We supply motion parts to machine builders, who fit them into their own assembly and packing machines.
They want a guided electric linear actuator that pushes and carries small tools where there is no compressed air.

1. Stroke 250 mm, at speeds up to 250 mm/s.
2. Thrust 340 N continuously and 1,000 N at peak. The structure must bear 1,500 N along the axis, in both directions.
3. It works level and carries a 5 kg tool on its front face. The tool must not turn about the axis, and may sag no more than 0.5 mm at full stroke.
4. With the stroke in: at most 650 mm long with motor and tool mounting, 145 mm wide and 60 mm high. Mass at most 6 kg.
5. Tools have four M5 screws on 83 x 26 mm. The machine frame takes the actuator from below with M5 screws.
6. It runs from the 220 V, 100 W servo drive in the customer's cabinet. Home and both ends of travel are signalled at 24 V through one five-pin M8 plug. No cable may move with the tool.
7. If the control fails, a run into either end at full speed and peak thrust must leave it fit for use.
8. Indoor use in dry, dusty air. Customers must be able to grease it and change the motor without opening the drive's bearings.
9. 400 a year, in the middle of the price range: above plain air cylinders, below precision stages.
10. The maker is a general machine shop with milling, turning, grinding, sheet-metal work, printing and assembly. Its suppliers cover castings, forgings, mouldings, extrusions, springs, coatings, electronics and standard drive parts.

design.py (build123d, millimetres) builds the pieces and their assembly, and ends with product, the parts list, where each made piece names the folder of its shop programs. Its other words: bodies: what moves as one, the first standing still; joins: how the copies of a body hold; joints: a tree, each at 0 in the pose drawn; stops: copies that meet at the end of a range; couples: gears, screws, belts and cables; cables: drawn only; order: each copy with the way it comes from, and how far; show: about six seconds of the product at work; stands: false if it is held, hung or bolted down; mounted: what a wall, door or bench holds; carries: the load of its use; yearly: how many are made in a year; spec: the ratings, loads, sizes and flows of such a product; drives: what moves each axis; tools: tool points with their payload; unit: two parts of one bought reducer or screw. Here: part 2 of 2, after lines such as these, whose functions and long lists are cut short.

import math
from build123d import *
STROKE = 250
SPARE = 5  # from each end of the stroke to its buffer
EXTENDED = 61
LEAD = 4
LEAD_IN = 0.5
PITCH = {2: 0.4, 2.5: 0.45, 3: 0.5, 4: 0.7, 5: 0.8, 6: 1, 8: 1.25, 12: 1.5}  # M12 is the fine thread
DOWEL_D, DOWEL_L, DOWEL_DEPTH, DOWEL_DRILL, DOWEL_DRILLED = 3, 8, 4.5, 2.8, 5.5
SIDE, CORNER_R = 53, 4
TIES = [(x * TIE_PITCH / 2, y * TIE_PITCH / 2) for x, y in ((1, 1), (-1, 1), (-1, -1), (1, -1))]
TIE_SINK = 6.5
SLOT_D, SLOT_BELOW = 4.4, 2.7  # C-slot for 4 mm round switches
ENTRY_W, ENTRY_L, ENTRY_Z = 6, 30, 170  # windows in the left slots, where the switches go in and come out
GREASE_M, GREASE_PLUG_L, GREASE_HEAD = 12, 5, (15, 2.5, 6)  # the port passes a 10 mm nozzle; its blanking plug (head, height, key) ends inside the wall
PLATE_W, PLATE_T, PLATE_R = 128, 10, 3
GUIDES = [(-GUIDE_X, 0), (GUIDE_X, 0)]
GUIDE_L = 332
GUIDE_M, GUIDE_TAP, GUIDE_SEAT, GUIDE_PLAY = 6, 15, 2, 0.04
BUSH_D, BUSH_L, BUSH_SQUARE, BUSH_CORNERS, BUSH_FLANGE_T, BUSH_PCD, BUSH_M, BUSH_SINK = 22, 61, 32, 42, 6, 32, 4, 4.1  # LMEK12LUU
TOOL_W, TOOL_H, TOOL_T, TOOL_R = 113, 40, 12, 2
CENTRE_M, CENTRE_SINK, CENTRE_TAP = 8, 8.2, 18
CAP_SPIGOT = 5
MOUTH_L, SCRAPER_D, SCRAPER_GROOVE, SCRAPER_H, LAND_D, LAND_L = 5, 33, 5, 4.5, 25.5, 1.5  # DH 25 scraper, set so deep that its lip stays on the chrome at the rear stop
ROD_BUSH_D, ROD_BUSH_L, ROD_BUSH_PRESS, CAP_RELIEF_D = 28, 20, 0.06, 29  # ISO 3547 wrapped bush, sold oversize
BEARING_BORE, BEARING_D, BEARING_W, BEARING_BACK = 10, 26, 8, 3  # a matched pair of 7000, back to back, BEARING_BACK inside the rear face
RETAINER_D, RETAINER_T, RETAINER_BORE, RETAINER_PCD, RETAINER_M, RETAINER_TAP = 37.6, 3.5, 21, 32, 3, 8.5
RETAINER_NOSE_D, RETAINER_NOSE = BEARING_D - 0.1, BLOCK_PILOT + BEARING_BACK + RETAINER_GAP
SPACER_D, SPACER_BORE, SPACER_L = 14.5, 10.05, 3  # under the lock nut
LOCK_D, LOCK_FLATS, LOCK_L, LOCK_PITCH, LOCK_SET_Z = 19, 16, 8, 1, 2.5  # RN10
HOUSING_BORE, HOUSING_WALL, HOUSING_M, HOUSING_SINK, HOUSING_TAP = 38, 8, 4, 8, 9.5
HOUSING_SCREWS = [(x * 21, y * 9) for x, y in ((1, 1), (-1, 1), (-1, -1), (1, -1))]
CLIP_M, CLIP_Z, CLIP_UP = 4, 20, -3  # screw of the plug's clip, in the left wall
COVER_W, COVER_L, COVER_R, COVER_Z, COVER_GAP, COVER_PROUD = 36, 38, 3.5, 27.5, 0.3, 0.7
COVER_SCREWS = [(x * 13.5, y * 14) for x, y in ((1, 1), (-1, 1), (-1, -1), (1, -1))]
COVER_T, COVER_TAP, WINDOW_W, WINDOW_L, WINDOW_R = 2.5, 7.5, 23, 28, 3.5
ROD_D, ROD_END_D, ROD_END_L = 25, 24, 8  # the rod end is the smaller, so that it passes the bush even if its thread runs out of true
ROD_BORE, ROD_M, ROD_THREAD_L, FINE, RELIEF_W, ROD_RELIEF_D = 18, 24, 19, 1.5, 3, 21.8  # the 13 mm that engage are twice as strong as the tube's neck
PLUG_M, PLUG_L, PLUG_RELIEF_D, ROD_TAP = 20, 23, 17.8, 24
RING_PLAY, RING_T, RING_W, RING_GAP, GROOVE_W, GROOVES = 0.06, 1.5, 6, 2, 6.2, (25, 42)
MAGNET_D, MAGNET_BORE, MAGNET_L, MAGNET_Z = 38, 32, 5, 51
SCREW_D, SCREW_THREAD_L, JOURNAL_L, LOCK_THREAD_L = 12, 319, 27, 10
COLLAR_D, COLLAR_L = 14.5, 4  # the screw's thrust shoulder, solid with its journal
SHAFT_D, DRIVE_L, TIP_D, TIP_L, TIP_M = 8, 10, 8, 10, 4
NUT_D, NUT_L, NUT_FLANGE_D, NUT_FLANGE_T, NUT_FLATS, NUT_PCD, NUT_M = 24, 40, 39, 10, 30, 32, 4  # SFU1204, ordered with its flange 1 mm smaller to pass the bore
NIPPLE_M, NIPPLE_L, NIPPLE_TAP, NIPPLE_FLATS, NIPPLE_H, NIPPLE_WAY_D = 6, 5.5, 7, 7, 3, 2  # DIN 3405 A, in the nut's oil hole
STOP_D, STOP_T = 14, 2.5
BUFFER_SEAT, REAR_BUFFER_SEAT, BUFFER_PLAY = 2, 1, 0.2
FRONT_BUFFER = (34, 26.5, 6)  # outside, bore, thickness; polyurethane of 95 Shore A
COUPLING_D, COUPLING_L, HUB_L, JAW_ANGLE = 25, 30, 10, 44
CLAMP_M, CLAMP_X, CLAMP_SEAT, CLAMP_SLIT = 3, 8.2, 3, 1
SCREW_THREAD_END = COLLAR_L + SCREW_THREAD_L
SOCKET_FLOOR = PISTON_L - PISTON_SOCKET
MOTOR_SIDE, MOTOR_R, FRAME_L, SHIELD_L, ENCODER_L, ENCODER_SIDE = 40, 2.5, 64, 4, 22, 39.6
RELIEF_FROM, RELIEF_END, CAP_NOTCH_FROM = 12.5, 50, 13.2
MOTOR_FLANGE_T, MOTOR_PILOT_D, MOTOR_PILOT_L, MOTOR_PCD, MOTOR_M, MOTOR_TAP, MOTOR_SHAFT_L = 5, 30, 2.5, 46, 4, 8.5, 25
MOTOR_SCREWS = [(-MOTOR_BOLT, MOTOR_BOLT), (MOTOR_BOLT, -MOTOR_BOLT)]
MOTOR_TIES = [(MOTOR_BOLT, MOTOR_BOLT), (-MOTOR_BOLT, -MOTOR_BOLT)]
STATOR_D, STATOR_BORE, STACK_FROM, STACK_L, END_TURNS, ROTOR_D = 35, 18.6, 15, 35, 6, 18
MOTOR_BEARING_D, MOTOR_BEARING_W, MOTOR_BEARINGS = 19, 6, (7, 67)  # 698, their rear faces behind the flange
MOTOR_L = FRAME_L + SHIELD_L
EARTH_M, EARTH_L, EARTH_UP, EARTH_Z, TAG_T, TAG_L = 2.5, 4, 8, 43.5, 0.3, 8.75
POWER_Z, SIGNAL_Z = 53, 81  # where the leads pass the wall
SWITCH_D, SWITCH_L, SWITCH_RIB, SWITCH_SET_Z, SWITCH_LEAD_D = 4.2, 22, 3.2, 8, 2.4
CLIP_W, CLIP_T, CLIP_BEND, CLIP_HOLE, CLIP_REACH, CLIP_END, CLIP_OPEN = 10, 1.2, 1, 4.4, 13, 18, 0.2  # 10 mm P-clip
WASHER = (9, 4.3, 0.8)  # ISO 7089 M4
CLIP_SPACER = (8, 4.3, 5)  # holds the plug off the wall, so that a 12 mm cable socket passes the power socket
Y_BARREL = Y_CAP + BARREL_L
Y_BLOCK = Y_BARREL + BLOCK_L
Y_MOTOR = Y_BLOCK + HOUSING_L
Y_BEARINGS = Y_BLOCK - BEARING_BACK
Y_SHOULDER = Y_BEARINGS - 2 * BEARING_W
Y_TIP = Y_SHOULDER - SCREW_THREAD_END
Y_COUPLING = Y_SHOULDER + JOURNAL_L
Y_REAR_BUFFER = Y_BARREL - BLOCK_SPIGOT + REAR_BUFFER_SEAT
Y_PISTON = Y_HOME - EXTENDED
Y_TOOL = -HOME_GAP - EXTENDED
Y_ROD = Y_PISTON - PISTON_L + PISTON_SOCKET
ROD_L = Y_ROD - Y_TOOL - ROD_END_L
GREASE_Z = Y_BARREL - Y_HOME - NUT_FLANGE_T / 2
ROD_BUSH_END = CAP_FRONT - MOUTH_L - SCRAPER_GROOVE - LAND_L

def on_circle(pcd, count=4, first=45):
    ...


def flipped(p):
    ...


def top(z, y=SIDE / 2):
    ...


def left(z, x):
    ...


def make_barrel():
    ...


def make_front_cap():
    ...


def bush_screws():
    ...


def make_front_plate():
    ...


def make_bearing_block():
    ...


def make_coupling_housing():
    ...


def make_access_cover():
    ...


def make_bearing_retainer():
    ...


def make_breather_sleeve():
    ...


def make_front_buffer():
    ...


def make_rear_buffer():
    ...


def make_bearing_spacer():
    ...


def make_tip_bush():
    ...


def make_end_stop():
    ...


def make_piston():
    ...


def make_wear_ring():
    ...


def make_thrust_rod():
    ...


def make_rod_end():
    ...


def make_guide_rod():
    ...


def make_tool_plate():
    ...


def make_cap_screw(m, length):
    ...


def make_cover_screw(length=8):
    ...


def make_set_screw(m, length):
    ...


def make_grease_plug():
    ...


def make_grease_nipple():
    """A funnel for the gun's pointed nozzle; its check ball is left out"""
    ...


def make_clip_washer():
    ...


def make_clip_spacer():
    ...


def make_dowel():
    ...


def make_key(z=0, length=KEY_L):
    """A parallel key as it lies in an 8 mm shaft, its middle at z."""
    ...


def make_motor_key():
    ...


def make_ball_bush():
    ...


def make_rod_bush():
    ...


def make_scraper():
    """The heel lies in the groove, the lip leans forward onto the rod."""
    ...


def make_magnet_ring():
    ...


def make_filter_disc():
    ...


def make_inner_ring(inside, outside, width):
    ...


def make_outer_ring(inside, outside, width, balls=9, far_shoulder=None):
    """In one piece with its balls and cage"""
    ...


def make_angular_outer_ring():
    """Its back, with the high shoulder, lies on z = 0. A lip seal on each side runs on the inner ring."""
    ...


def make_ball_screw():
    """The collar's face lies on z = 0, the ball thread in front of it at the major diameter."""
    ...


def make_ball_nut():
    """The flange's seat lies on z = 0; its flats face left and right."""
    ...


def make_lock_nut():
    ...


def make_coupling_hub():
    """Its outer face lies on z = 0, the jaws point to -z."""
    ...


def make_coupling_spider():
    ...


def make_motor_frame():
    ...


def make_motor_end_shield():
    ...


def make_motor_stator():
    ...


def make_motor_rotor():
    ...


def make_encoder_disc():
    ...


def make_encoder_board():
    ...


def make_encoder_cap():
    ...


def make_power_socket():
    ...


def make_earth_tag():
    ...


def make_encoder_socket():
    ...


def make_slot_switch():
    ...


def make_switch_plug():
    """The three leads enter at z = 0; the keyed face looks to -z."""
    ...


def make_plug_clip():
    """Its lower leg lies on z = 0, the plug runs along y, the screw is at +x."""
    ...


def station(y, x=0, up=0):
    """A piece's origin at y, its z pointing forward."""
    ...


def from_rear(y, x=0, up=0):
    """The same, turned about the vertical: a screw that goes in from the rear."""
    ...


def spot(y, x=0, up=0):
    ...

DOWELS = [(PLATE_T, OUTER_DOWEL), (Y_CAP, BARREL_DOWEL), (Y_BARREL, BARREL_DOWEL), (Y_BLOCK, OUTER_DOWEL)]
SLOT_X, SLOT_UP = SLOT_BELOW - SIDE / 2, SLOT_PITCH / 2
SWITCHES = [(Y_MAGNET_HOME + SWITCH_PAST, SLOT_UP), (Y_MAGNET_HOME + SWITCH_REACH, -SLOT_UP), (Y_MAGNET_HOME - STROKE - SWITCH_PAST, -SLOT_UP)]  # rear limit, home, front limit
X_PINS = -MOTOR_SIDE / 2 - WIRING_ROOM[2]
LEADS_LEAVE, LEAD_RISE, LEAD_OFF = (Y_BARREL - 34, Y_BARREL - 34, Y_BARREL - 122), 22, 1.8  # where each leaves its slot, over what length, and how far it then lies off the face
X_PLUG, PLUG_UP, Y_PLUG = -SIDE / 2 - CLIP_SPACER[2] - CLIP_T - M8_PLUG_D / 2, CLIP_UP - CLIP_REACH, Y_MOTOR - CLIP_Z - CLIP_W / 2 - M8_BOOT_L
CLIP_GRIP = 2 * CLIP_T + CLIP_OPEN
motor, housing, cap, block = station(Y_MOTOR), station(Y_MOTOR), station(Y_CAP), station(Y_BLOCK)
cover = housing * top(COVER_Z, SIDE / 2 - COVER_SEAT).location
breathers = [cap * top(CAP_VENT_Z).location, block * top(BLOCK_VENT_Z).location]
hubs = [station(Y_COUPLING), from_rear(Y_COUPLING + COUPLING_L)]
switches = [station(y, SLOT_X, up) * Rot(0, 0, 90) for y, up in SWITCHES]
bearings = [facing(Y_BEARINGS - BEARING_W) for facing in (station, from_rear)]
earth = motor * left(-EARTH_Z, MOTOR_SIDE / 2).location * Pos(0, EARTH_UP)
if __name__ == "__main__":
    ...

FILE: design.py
    clip_foot = housing * left(CLIP_Z, SIDE / 2).location * Pos(0, CLIP_UP)
    clip_screw = clip_foot * Pos(0, 0, CLIP_SPACER[2])
    lock = station(Y_BEARINGS + SPACER_L + LOCK_L)
    thrust_size, motor_size = (BEARING_BORE, BEARING_D, BEARING_W), (SHAFT_D, MOTOR_BEARING_D, MOTOR_BEARING_W)
    guide, ball_bush, wear_ring, sleeve, sinter = make_guide_rod(), make_ball_bush(), make_wear_ring(), make_breather_sleeve(), make_filter_disc()
    inner, outer, motor_inner, motor_outer = make_inner_ring(*thrust_size), make_angular_outer_ring(), make_inner_ring(*motor_size), make_outer_ring(*motor_size)
    hub, dowel, switch, cover_screw, switch_screw = make_coupling_hub(), make_dowel(), make_slot_switch(), make_cover_screw(), make_set_screw(2, 4)
    screws = {size: make_cap_screw(*size) for size in ((EARTH_M, EARTH_L), (3, 10), (3, 18), (4, 10), (4, 12), (4, 16), (4, 20), (4, 50), (6, 16), (6, 25), (6, 35), (8, 20))}
    assembly = Compound(children=[
        station(Y_BARREL) * make_barrel(),  # Barrel-1
        cap * make_front_cap(),  # Front cap-1
        station(PLATE_T) * make_front_plate(),  # Front plate-1
        block * make_bearing_block(),  # Bearing block-1
        housing * make_coupling_housing(),  # Coupling housing-1
        cover * make_access_cover(),  # Access cover-1
        station(Y_BEARINGS + RETAINER_NOSE) * make_bearing_retainer(),  # Bearing retainer-1
        *[place * sleeve for place in breathers],  # Breather sleeve
        *[place * sinter for place in breathers],  # Filter disc
        cap * Pos(0, 0, BUFFER_SEAT - CAP_SPIGOT - FRONT_BUFFER[2]) * make_front_buffer(),  # Front buffer-1
        station(Y_REAR_BUFFER) * make_rear_buffer(),  # Rear buffer-1
        cap * Pos(0, 0, ROD_BUSH_END - ROD_BUSH_L) * make_rod_bush(),  # Rod bush-1
        cap * Pos(0, 0, ROD_BUSH_END + LAND_L) * make_scraper(),  # Scraper-1
        *[station(0, x) * ball_bush for x, _ in GUIDES],  # Ball bush
        *[place * outer for place in bearings],  # Bearing outer ring
        *[place * inner for place in bearings],  # Bearing inner ring
        station(Y_SHOULDER) * make_ball_screw(),  # Ball screw-1
        station(Y_BEARINGS + SPACER_L) * make_bearing_spacer(),  # Bearing spacer-1
        lock * make_lock_nut(),  # Lock nut-1
        lock * top(LOCK_SET_Z, LOCK_FLATS / 2).location * make_set_screw(3, 3),  # Lock set screw-1
        station(Y_TIP) * make_tip_bush(),  # Tip bush-1
        station(Y_TIP - TIP_L) * make_end_stop(),  # End stop-1
        station(Y_TIP - TIP_L - STOP_T) * screws[4, 10],  # Tip screw-1
        *[place * hub for place in hubs],  # Coupling hub
        station(Y_COUPLING + COUPLING_L - HUB_L) * make_coupling_spider(),  # Coupling spider-1
        *[place * top(-HUB_L / 2, CLAMP_SEAT).location * Pos(CLAMP_X, 0) * screws[3, 10] for place in hubs],  # Clamp screw
        station(Y_COUPLING + DRIVE_L / 2) * make_key(),  # Key-1
        motor * make_motor_key(),  # Motor key-1
        station(Y_PISTON) * make_ball_nut(),  # Ball nut-1
        station(Y_PISTON) * left(-NUT_FLANGE_T / 2, NUT_FLATS / 2).location * make_grease_nipple(),  # Grease nipple-1
        station(Y_PISTON) * make_piston(),  # Piston-1
        *[station(Y_PISTON - z - (GROOVE_W - RING_W) / 2) * wear_ring for z in GROOVES],  # Wear ring
        station(Y_PISTON - MAGNET_Z) * make_magnet_ring(),  # Magnet ring-1
        station(Y_ROD) * make_thrust_rod(),  # Thrust rod-1
        station(Y_TOOL + ROD_END_L) * make_rod_end(),  # Rod end-1
        *[station(Y_TOOL - GUIDE_SEAT + GUIDE_L, x) * guide for x, _ in GUIDES],  # Guide rod
        station(Y_TOOL) * make_tool_plate(),  # Tool plate-1
        motor * make_motor_frame(),  # Motor frame-1
        motor * make_motor_end_shield(),  # Motor end shield-1
        motor * make_motor_stator(),  # Motor stator-1
        motor * make_motor_rotor(),  # Motor rotor-1
        *[station(Y_MOTOR + z) * motor_outer for z in MOTOR_BEARINGS],  # Motor bearing outer ring
        *[station(Y_MOTOR + z) * motor_inner for z in MOTOR_BEARINGS],  # Motor bearing inner ring
        *[from_rear(Y_MOTOR + MOTOR_L, *p) * screws[3, 18] for p in MOTOR_TIES],  # Motor tie screw
        motor * make_encoder_disc(),  # Encoder disc-1
        motor * make_encoder_board(),  # Encoder board-1
        motor * make_encoder_cap(),  # Encoder cap-1
        earth * make_earth_tag(),  # Earth tag-1
        earth * Pos(0, 0, TAG_T) * screws[EARTH_M, EARTH_L],  # Earth screw-1
        motor * make_power_socket(),  # Power socket-1
        motor * make_encoder_socket(),  # Encoder socket-1
        *[place * switch for place in switches],  # Slot switch
        *[place * top(SWITCH_SET_Z, 4 - SLOT_D / 2).location * switch_screw for place in switches],  # Switch screw
        station(Y_PLUG, X_PLUG, PLUG_UP) * make_switch_plug(),  # Switch plug-1
        clip_foot * make_clip_spacer(),  # Clip spacer-1
        clip_screw * Rot(0, 0, 90) * Pos(-CLIP_REACH, 0) * make_plug_clip(),  # Plug clip-1
        clip_screw * Pos(0, 0, CLIP_GRIP) * make_clip_washer(),  # Clip washer-1
        clip_screw * Pos(0, 0, CLIP_GRIP + WASHER[2]) * screws[4, 16],  # Clip screw-1
        *[station(y + DOWEL_L / 2, *p) * dowel for y, p in DOWELS],  # Dowel
        *[station(TIE_SINK, *p) * screws[6, 35] for p in TIES],  # Front tie screw
        *[from_rear(Y_BLOCK - TIE_SINK, *p) * screws[6, 25] for p in TIES],  # Rear tie screw
        *[station(BUSH_SINK - BUSH_FLANGE_T, *p) * screws[4, 10] for p in bush_screws()],  # Bush screw
        *[from_rear(Y_BEARINGS + RETAINER_NOSE + RETAINER_T, *p) * screws[3, 10] for p in on_circle(RETAINER_PCD)],  # Retainer screw
        *[from_rear(Y_MOTOR - HOUSING_SINK, *p) * screws[4, 50] for p in HOUSING_SCREWS],  # Housing screw
        *[from_rear(Y_MOTOR + MOTOR_FLANGE_T, *p) * screws[4, 12] for p in MOTOR_SCREWS],  # Motor screw
        *[cover * Pos(x, y, COVER_T) * cover_screw for x, y in COVER_SCREWS],  # Cover screw
        *[from_rear(Y_PISTON + NUT_FLANGE_T, *p) * screws[4, 20] for p in on_circle(NUT_PCD)],  # Nut screw
        *[station(Y_TOOL - TOOL_T + TIE_SINK, x) * screws[6, 16] for x, _ in GUIDES],  # Guide screw
        station(Y_TOOL - TOOL_T + CENTRE_SINK) * screws[8, 20],  # Centre screw-1
        station(Y_BARREL) * left(GREASE_Z, SIDE / 2).location * make_grease_plug(),  # Grease plug-1
    ])


def copies(name, count):
    return [f"{name}-{k + 1}" for k in range(count)]


def made(folder, material, finish, **more):
    return {"folder": folder, "material": material, "finish": finish, **more}


def bought(name, material, finish, grams, **more):
    return {"bought": name, "material": material, "finish": finish, "grams": grams, **more}


def thread(male, d, pitch, start, end):
    return {"male": male, "d": d, "pitch": pitch, "from": list(start), "to": list(end)}


def axial_thread(male, d, pitch, z0, z1, x=0, y=0):
    return thread(male, d, pitch, (x, y, z0), (x, y, z1))


def straight_wire(d, finish, start, end):
    way = [b - a for a, b in zip(start, end)]
    return {"d": d, "finish": finish, "through": [["frame", start, way], ["frame", end, way]]}


def switch_lead(k):
    """Along the slot, out through its mouth, and down to the plug."""
    y, up = SWITCHES[k]
    across, over = flipped(on_circle(1.2 * SWITCH_LEAD_D, len(SWITCHES), 90)[k])
    points = [spot(y + SWITCH_L / 2, SLOT_X, up), spot(LEADS_LEAVE[k], SLOT_X, up), spot(LEADS_LEAVE[k] + LEAD_RISE, -SIDE / 2 - LEAD_OFF, up), spot(Y_PLUG, X_PLUG + across, PLUG_UP + over)]
    return {"d": SWITCH_LEAD_D, "finish": "black PVC", "through": [["frame", point, REAR] for point in points]}


MOTOR = "AC servo motor 40 mm, 220 V 100 W, 0.32 N m, 3000 rpm rated and 5000 rpm at most, keyed shaft 8 x 25, with 17-bit encoder"
BALL_SCREW = "ball screw and nut 12 x 4, thread 319 long, finished ends with a solid 14.5 collar, flange 39, C7, 8.8 kN"
# The pair's rings are ground to a set offset: clamping them face to face closes it, and gives the preload with no shim
BEARING = "angular contact ball bearing 7000-2RS, 25 degree contact, 10 x 26 x 8, 5 kN and 2.2 kN static, sealed and greased, one of a matched back-to-back (DB) pair with 50 N preload"
COUPLING = "jaw coupling 25 x 30, clamp hubs 8 and 8 with 3 mm keyways, open spider, 5 N m"
ANODISED, STEEL = "#c4bfbb anodised aluminium", "free-cutting steel 11SMnPb30"
ALUMINIUM = "aluminium 6061-T6"
FRONT, REAR, UP, LEFT = [0, -1, 0], [0, 1, 0], [0, 0, 1], [-1, 0, 0]
MOTOR_TURNING = ["Motor rotor-1", "Encoder disc-1", *copies("Motor bearing inner ring", 2)]
MOTOR_FIXED = ["Motor frame-1", "Motor end shield-1", "Motor stator-1", *copies("Motor bearing outer ring", 2), *copies("Motor tie screw", 2), "Encoder board-1", "Encoder cap-1", "Earth tag-1", "Earth screw-1", "Power socket-1", "Encoder socket-1"]
PAYLOAD = 5  # kg, overhung on the tool plate
RATED_THRUST, PEAK_THRUST, FRAME_THRUST = 340, 1000, 1500  # N: continuous, at peak by the drive's current limit, and what the frame bears


def put(names, way=None, travel=None, **more):
    return {"put": [names] if isinstance(names, str) else names, **({"from": way, "travel": travel} if way else {}), **more}


product = {
    "name": "Guided inline servo electric cylinder, size 50",
    "yearly": 400,
    "pieces": {
        "Barrel": made("barrel", "aluminium 6063-T6", ANODISED),
        "Front cap": made("front_cap", ALUMINIUM, ANODISED),
        "Front plate": made("front_plate", ALUMINIUM, ANODISED),
        "Bearing block": made("bearing_block", ALUMINIUM, ANODISED),
        "Coupling housing": made("coupling_housing", ALUMINIUM, ANODISED),
        "Access cover": made("access_cover", "aluminium 5052-H32", ANODISED),
        "Tool plate": made("tool_plate", ALUMINIUM, ANODISED),
        "Piston": made("piston", ALUMINIUM, "aluminium", threads=[axial_thread(False, ROD_M, FINE, SOCKET_FLOOR + RELIEF_W, SOCKET_FLOOR + ROD_THREAD_L - LEAD_IN)]),
        "Thrust rod": made("thrust_rod", "steel C45", "chrome", threads=[axial_thread(True, ROD_M, FINE, 0, ROD_THREAD_L - RELIEF_W), axial_thread(False, PLUG_M, FINE, ROD_L - ROD_TAP, ROD_L)]),
        "Rod end": made("rod_end", "stainless steel 304", "polished stainless steel", threads=[axial_thread(True, PLUG_M, FINE, -PLUG_L, -RELIEF_W)]),
        "Guide rod": made("guide_rod", "hardened shaft steel", "chrome"),
        "Bearing retainer": made("bearing_retainer", "steel C45", "blackened steel"),
        "Bearing spacer": made("bearing_spacer", STEEL, "blackened steel"),
        "End stop": made("end_stop", STEEL, "blackened steel"),
        "Tip bush": made("tip_bush", "acetal (POM)", "white plastic"),
        "Wear ring": made("wear_ring", "acetal (POM)", "#e6dcb4 plastic", flexible=True),
        "Front buffer": made("front_buffer", "TPU", "#8c3a26 plastic"),
        "Rear buffer": made("rear_buffer", "TPU", "#8c3a26 plastic"),
        "Breather sleeve": made("breather_sleeve", "brass C360", "brass"),
        "Filter disc": bought("sintered bronze filter disc 6 x 2, 100 micron", "sintered bronze", "brass", 0.4),
        "Rod bush": bought("wrapped composite bush 25 x 28 x 20", "mild steel strip with sintered bronze and PTFE lining", "tin-plated steel", 18.7),
        "Scraper": bought("rod scraper seal DH 25 x 33 x 4.5, NBR", "rubber NBR", "black rubber", 2),
        "Ball bush": bought("linear ball bush 12 x 22 x 61, long, square flange, 813 N", "bearing steel", "nickel", 120),
        "Bearing outer ring": bought(BEARING, "bearing steel", "ground steel", 14),
        "Bearing inner ring": bought(BEARING, "bearing steel", "ground steel", 5),
        "Ball screw": bought(BALL_SCREW, "bearing steel", "bright steel", 272, threads=[
            axial_thread(True, SCREW_D, LEAD, COLLAR_L, SCREW_THREAD_END), axial_thread(True, BEARING_BORE, LOCK_PITCH, -JOURNAL_L, LOCK_THREAD_L - JOURNAL_L),
            axial_thread(False, TIP_M, PITCH[TIP_M], SCREW_THREAD_END, SCREW_THREAD_END + TIP_L)]),
        "Ball nut": bought(BALL_SCREW, "bearing steel", "grey steel", 139, threads=[
            axial_thread(False, SCREW_D, LEAD, -NUT_FLANGE_T, NUT_L - NUT_FLANGE_T),
            thread(False, NIPPLE_M, PITCH[NIPPLE_M], (-NUT_FLATS / 2, 0, -NUT_FLANGE_T / 2), (NIPPLE_TAP - NUT_FLATS / 2, 0, -NUT_FLANGE_T / 2))]),
        "Grease nipple": bought("flush grease nipple M6, DIN 3405 A", "steel", "zinc steel", 1.9, threads=[axial_thread(True, NIPPLE_M, PITCH[NIPPLE_M], -NIPPLE_L, 0)]),
        "Lock nut": bought("bearing lock nut M10 x 1, 16 square", "steel", "blackened steel", 9, threads=[
            axial_thread(False, BEARING_BORE, LOCK_PITCH, 0, LOCK_L), thread(False, 3, PITCH[3], (0, BEARING_BORE / 2, LOCK_SET_Z), (0, LOCK_FLATS / 2, LOCK_SET_Z))]),
        "Coupling hub": bought(COUPLING, "aluminium", "aluminium", 13, threads=[thread(False, CLAMP_M, PITCH[CLAMP_M], (CLAMP_X, -CLAMP_SLIT / 2, -HUB_L / 2), (CLAMP_X, -9, -HUB_L / 2))]),
        "Coupling spider": bought(COUPLING, "polyurethane", "red plastic", 3),
        "Key": bought("round-ended shaft key 3 x 3 x 8", "steel C45", "bright steel", 0.52),
        "Motor key": bought("round-ended shaft key 3 x 3 x 14", "steel C45", "bright steel", 0.94),
        "Magnet ring": bought("bonded ring magnet 38 x 32 x 5, magnetised along", "bonded neodymium", "dark grey", 10),
        "Motor frame": bought(MOTOR, "aluminium", "aluminium", 90, threads=[
            *[axial_thread(False, 3, PITCH[3], -FRAME_L, -RELIEF_END, *p) for p in MOTOR_TIES],
            thread(False, EARTH_M, PITCH[EARTH_M], (-MOTOR_SIDE / 2, EARTH_UP, -EARTH_Z), (EARTH_L - MOTOR_SIDE / 2, EARTH_UP, -EARTH_Z))]),
        "Earth tag": bought(MOTOR, "brass, tinned", "tinned", 0.1),
        "Earth screw": bought(MOTOR, "steel", "zinc steel", 0.4, threads=[axial_thread(True, EARTH_M, PITCH[EARTH_M], -EARTH_L, 0)]),
        "Motor end shield": bought(MOTOR, "aluminium", "aluminium", 20),
        "Motor stator": bought(MOTOR, "electrical steel and copper", "copper", 220),
        "Motor rotor": bought(MOTOR, "steel", "bright steel", 92),
        "Motor bearing outer ring": bought(MOTOR, "bearing steel", "ground steel", 5),
        "Motor bearing inner ring": bought(MOTOR, "bearing steel", "ground steel", 2),
        "Motor tie screw": bought(MOTOR, "steel", "dark steel", 1.3, threads=[axial_thread(True, 3, PITCH[3], -18, 0)]),
        "Encoder disc": bought(MOTOR, "aluminium", "aluminium", 2),
        "Encoder board": bought(MOTOR, "FR4", "green plastic", 4),
        "Encoder cap": bought(MOTOR, "PBT-GF30", "#262d2d plastic", 14),
        "Power socket": bought(MOTOR, "PBT-GF30", "#20252a plastic", 9),
        "Encoder socket": bought(MOTOR, "PBT-GF30", "#20252a plastic", 6),
        "Slot switch": bought("magnetic cylinder switch for 4 mm C-slot, 24 V 50 mA, three-wire", "PA6", "black plastic", 2, threads=[thread(False, 2, PITCH[2], (0, -SWITCH_D / 2, SWITCH_SET_Z), (0, SWITCH_D / 2, SWITCH_SET_Z))]),
        "Switch plug": bought("moulded cable plug M8 B, 5 pins, 30 V 3 A, on the three switch leads", "TPU", "black plastic", 7),
        "Plug clip": bought("nylon P-clip 10 mm, 10 wide, M4, black", "PA6", "black plastic", 0.85, flexible=True),
        "Clip washer": {"bought": "ISO7089 M4", "finish": "zinc steel"},
        "Clip spacer": bought("aluminium round spacer M4 x 5, plain, outside 8", "aluminium", "plain aluminium", 0.48),
        "Clip screw": {"bought": "ISO4762 M4x16", "finish": "zinc steel"},
        "Switch screw": {"bought": "ISO4026 M2x4"},
        "Lock set screw": {"bought": "ISO4026 M3x3"},
        "Grease plug": bought("blanking plug M12 x 1.5, thread 5 long, hexagon socket 6", "brass", "nickel", 7.4, threads=[axial_thread(True, GREASE_M, PITCH[GREASE_M], -GREASE_PLUG_L, 0)]),
        "Dowel": {"bought": "ISO2338 3x8"},
        "Cover screw": {"bought": "ISO10642 M2.5x8", "finish": "dark steel"},
        "Clamp screw": {"bought": "ISO4762 M3x10"},
        "Retainer screw": {"bought": "ISO4762 M3x10"},
        "Tip screw": {"bought": "ISO4762 M4x10"},
        "Bush screw": {"bought": "ISO4762 M4x10", "finish": "zinc steel"},
        "Motor screw": {"bought": "ISO4762 M4x12", "finish": "zinc steel"},
        "Nut screw": {"bought": "ISO4762 M4x20"},
        "Housing screw": {"bought": "ISO4762 M4x50"},
        "Guide screw": {"bought": "ISO4762 M6x16", "finish": "zinc steel"},
        "Rear tie screw": {"bought": "ISO4762 M6x25"},
        "Front tie screw": {"bought": "ISO4762 M6x35", "finish": "zinc steel"},
        "Centre screw": {"bought": "ISO4762 M8x20", "finish": "zinc steel"},
    },
    "bodies": {
        "frame": ["Barrel-1"],
        "screw": ["Ball screw-1", *copies("Bearing inner ring", 2), "Bearing spacer-1", "Lock nut-1", "Lock set screw-1", "Tip bush-1", "End stop-1", "Tip screw-1",
                  *copies("Coupling hub", 2), "Coupling spider-1", *copies("Clamp screw", 2), "Key-1", "Motor key-1", *MOTOR_TURNING],
        "slide": ["Ball nut-1", "Grease nipple-1", "Piston-1", *copies("Nut screw", 4), *copies("Wear ring", 2), "Magnet ring-1", "Thrust rod-1", "Rod end-1",
                  *copies("Guide rod", 2), "Tool plate-1", *copies("Guide screw", 2), "Centre screw-1"],
    },
    "joins": [
        ["Rod bush-1", "Front cap-1", "press"],
        ["Breather sleeve-1", "Front cap-1", "press"], ["Breather sleeve-2", "Bearing block-1", "press"],
        *[[f"Filter disc-{k}", f"Breather sleeve-{k}", "press"] for k in (1, 2)],
        ["Front buffer-1", "Front cap-1", "glue"], ["Rear buffer-1", "Bearing block-1", "glue"],
        ["Magnet ring-1", "Piston-1", "glue"],
        # The nut's torque reverses with each stroke, so the rod's two threads are bonded; the screws take medium threadlocker
        ["Thrust rod-1", "Piston-1", "glue"], ["Rod end-1", "Thrust rod-1", "glue"],
        ["Switch plug-1", "Plug clip-1", "clamp"],
        ["Coupling hub-1", "Ball screw-1", "clamp"], ["Coupling hub-2", "Motor rotor-1", "clamp"],
    ],
    "joints": [
        {"name": "stroke", "type": "slide", "on": "frame", "moves": "slide", "at": spot(0), "axis": FRONT, "range": [-EXTENDED - SPARE, STROKE - EXTENDED + SPARE]},
        {"name": "screw", "type": "hinge", "on": "frame", "moves": "screw", "at": spot(Y_BEARINGS - BEARING_W), "axis": REAR},
    ],
    "stops": [
        {"joint": "stroke", "at": -EXTENDED - SPARE, "between": ["Ball nut-1", "Rear buffer-1"]},
        {"joint": "stroke", "at": STROKE - EXTENDED + SPARE, "between": ["Piston-1", "Front buffer-1"]},
    ],
    "couples": [{"follows": "screw", "drive": "stroke", "ratio": 360 / LEAD, "between": ["Ball screw-1", "Ball nut-1"], "unit": True}],
    "drives": [{"joint": "stroke", "by": ["Motor stator-1", "Motor rotor-1"], "rated": RATED_THRUST, "peak": PEAK_THRUST, "speed": 250, "brake": False}],
    "tools": [{"on": "Tool plate-1", "at": spot(Y_TOOL - TOOL_T), "payload_kg": PAYLOAD}],
    # Supplies, all from the servo drive in the machine's cabinet:
    #   220 V three-phase PWM, 1 A rated, 2.6 A peak by the drive's current limit, behind a 6 A breaker and the drive's overload trip:
    #     power socket -> U, V, W to the stator, earth to its screw on the frame (0.5 mm2 each); the flange screws earth the body
    #   5 V, 0.1 A and an RS-485 pair: encoder socket -> encoder board
    #   24 V, fused at 0.5 A, 50 mA each: M8 plug (24 V, 0 V and three signals) -> rear limit (NC), home (NO) and front limit (NC); the limits go to the drive's travel inhibits
    # The machine's stop button opens the drive's safe-torque-off input. The motor has no fan and no brake:
    # the load can drive the screw back, so this version works level.
    "cables": [
        *[straight_wire(1.4, colour, spot(Y_MOTOR + POWER_Z, X_PINS, up), spot(Y_MOTOR + POWER_Z, 1.5 - STATOR_D / 2, up))
          for colour, up in (("red PVC", -4.5), ("white PVC", -1.5), ("black PVC", 1.5))],
        straight_wire(1.4, "green and yellow PVC", spot(Y_MOTOR + POWER_Z, X_PINS, 4.5), spot(Y_MOTOR + EARTH_Z, -MOTOR_SIDE / 2 - TAG_T, EARTH_UP - TAG_L)),
        straight_wire(3, "grey PVC", spot(Y_MOTOR + SIGNAL_Z, -ENCODER_SIDE / 2), spot(Y_MOTOR + SIGNAL_Z, -10)),
        *[switch_lead(k) for k in range(len(SWITCHES))],
    ],
    "order": [
        put("Bearing block-1"),
        put("Breather sleeve-2", UP, 10), put("Filter disc-2", UP, 10),
        put(["Rear buffer-1", "Dowel-3"], FRONT, 15), put("Dowel-4", REAR, 15),
        put(["Bearing outer ring-1", "Bearing inner ring-1"], REAR, 30), put(["Bearing outer ring-2", "Bearing inner ring-2"], REAR, 30),
        {"group": "spindle", "steps": [
            put(["Ball screw-1", "Ball nut-1"]), put("Grease nipple-1", LEFT, 10),
            put("Tip bush-1", FRONT, 15), put("End stop-1", FRONT, 10), put("Tip screw-1", FRONT, 15),
            # All that is bonded is built aside, and only the four nut screws hold it to the screw set
            {"group": "rod", "steps": [
                put("Piston-1"), put("Wear ring-1", REAR, 40), put("Wear ring-2", FRONT, 30), put("Magnet ring-1", FRONT, 15),
                put("Thrust rod-1", FRONT, 30), put("Rod end-1", FRONT, 30)]},
            put("@rod", FRONT, 260), put(copies("Nut screw", 4), REAR, 30)]},
        put("@spindle", FRONT, 60),
        put("Bearing spacer-1", REAR, 30), put("Lock nut-1", REAR, 25), put("Lock set screw-1", UP, 25),
        put("Bearing retainer-1", REAR, 30), put(copies("Retainer screw", 4), REAR, 20),
        put("Barrel-1", FRONT, 480), put(copies("Rear tie screw", 4), REAR, 35),
        {"group": "cap", "steps": [
            put("Front cap-1"), put("Rod bush-1", REAR, 45), put("Scraper-1", FRONT, 15), put(["Front buffer-1", "Dowel-2"], REAR, 15), put("Dowel-1", FRONT, 30),
            put("Breather sleeve-1", UP, 10), put("Filter disc-1", UP, 10)]},
        put("@cap", FRONT, 130), put("Front plate-1", FRONT, 100), put(copies("Front tie screw", 4), FRONT, 45),
        put(copies("Ball bush", 2), FRONT, 70), put(copies("Bush screw", 8), FRONT, 20), put(copies("Guide rod", 2), FRONT, 260),
        # Each rod is held by its flats while its screw is tightened, at home and with the nipple facing the grease port
        put("Tool plate-1", FRONT, 15), put([*copies("Guide screw", 2), "Centre screw-1"], FRONT, 30),
        put("Key-1", UP, 25), put([*copies("Coupling hub", 2), "Coupling spider-1"], REAR, 20),
        put("Coupling housing-1", REAR, 50), put(copies("Housing screw", 4), REAR, 60),
        {"group": "motor", "steps": [put(MOTOR_FIXED + MOTOR_TURNING), put("Motor key-1", UP, 25)]},
        put("@motor", REAR, 30), put("Motor screw-1", path=[[0, 14, 0], [0, 0, 20]]), put("Motor screw-2", path=[[0, 14, 0], [20, 0, 0]]),
        # The clamp screws come loose in their hubs and are only tightened through the window here
        put(copies("Clamp screw", 2), UP, 40), put("Access cover-1", UP, 10), put(copies("Cover screw", 4), UP, 15),
        put("Grease plug-1", LEFT, 7),
        *[put(name, path=[[0, Y_BARREL - ENTRY_Z - y, 0], [-8, 0, 0]]) for name, (y, _) in zip(copies("Slot switch", 3), SWITCHES)], put(copies("Switch screw", 3), LEFT, 10),
        {"group": "plug", "steps": [put("Plug clip-1"), put("Switch plug-1", REAR, 25)]},
        put("Clip spacer-1", LEFT, 15), put("@plug", LEFT, 15), put("Clip washer-1", LEFT, 15), put("Clip screw-1", LEFT, 20),
    ],
    "show": [
        {"move": {"stroke": -EXTENDED}, "seconds": 1},
        {"move": {"stroke": STROKE - EXTENDED}, "seconds": 2},
        {"move": {"stroke": STROKE / 2 - EXTENDED}, "seconds": 1},
        {"move": {"stroke": STROKE - EXTENDED}, "seconds": 1},
        {"move": {"stroke": 0}, "seconds": 1.5},
    ],
    "carries": [{"on": ["Tool plate-1"], "newtons": 10 * PAYLOAD}],
    "stands": False,
    "mounted": ["Front plate-1", "Coupling housing-1"],
    "spec": {
        "grams": 5000,
        "size": [PLATE_W, Y_MOTOR + MOTOR_L + ENCODER_L + TOOL_T - Y_TOOL, SIDE + COVER_PROUD],
        "mates": [["Tool plate-1", "M5"], ["Front plate-1", "M5"], ["Coupling housing-1", "M5"]],
        "volts": 220, "watts": 100,
        "loads": [{"on": "Tool plate-1", "newtons": FRAME_THRUST, "way": way, "at": spot(Y_TOOL - TOOL_T)} for way in (REAR, FRONT)],
    },
}
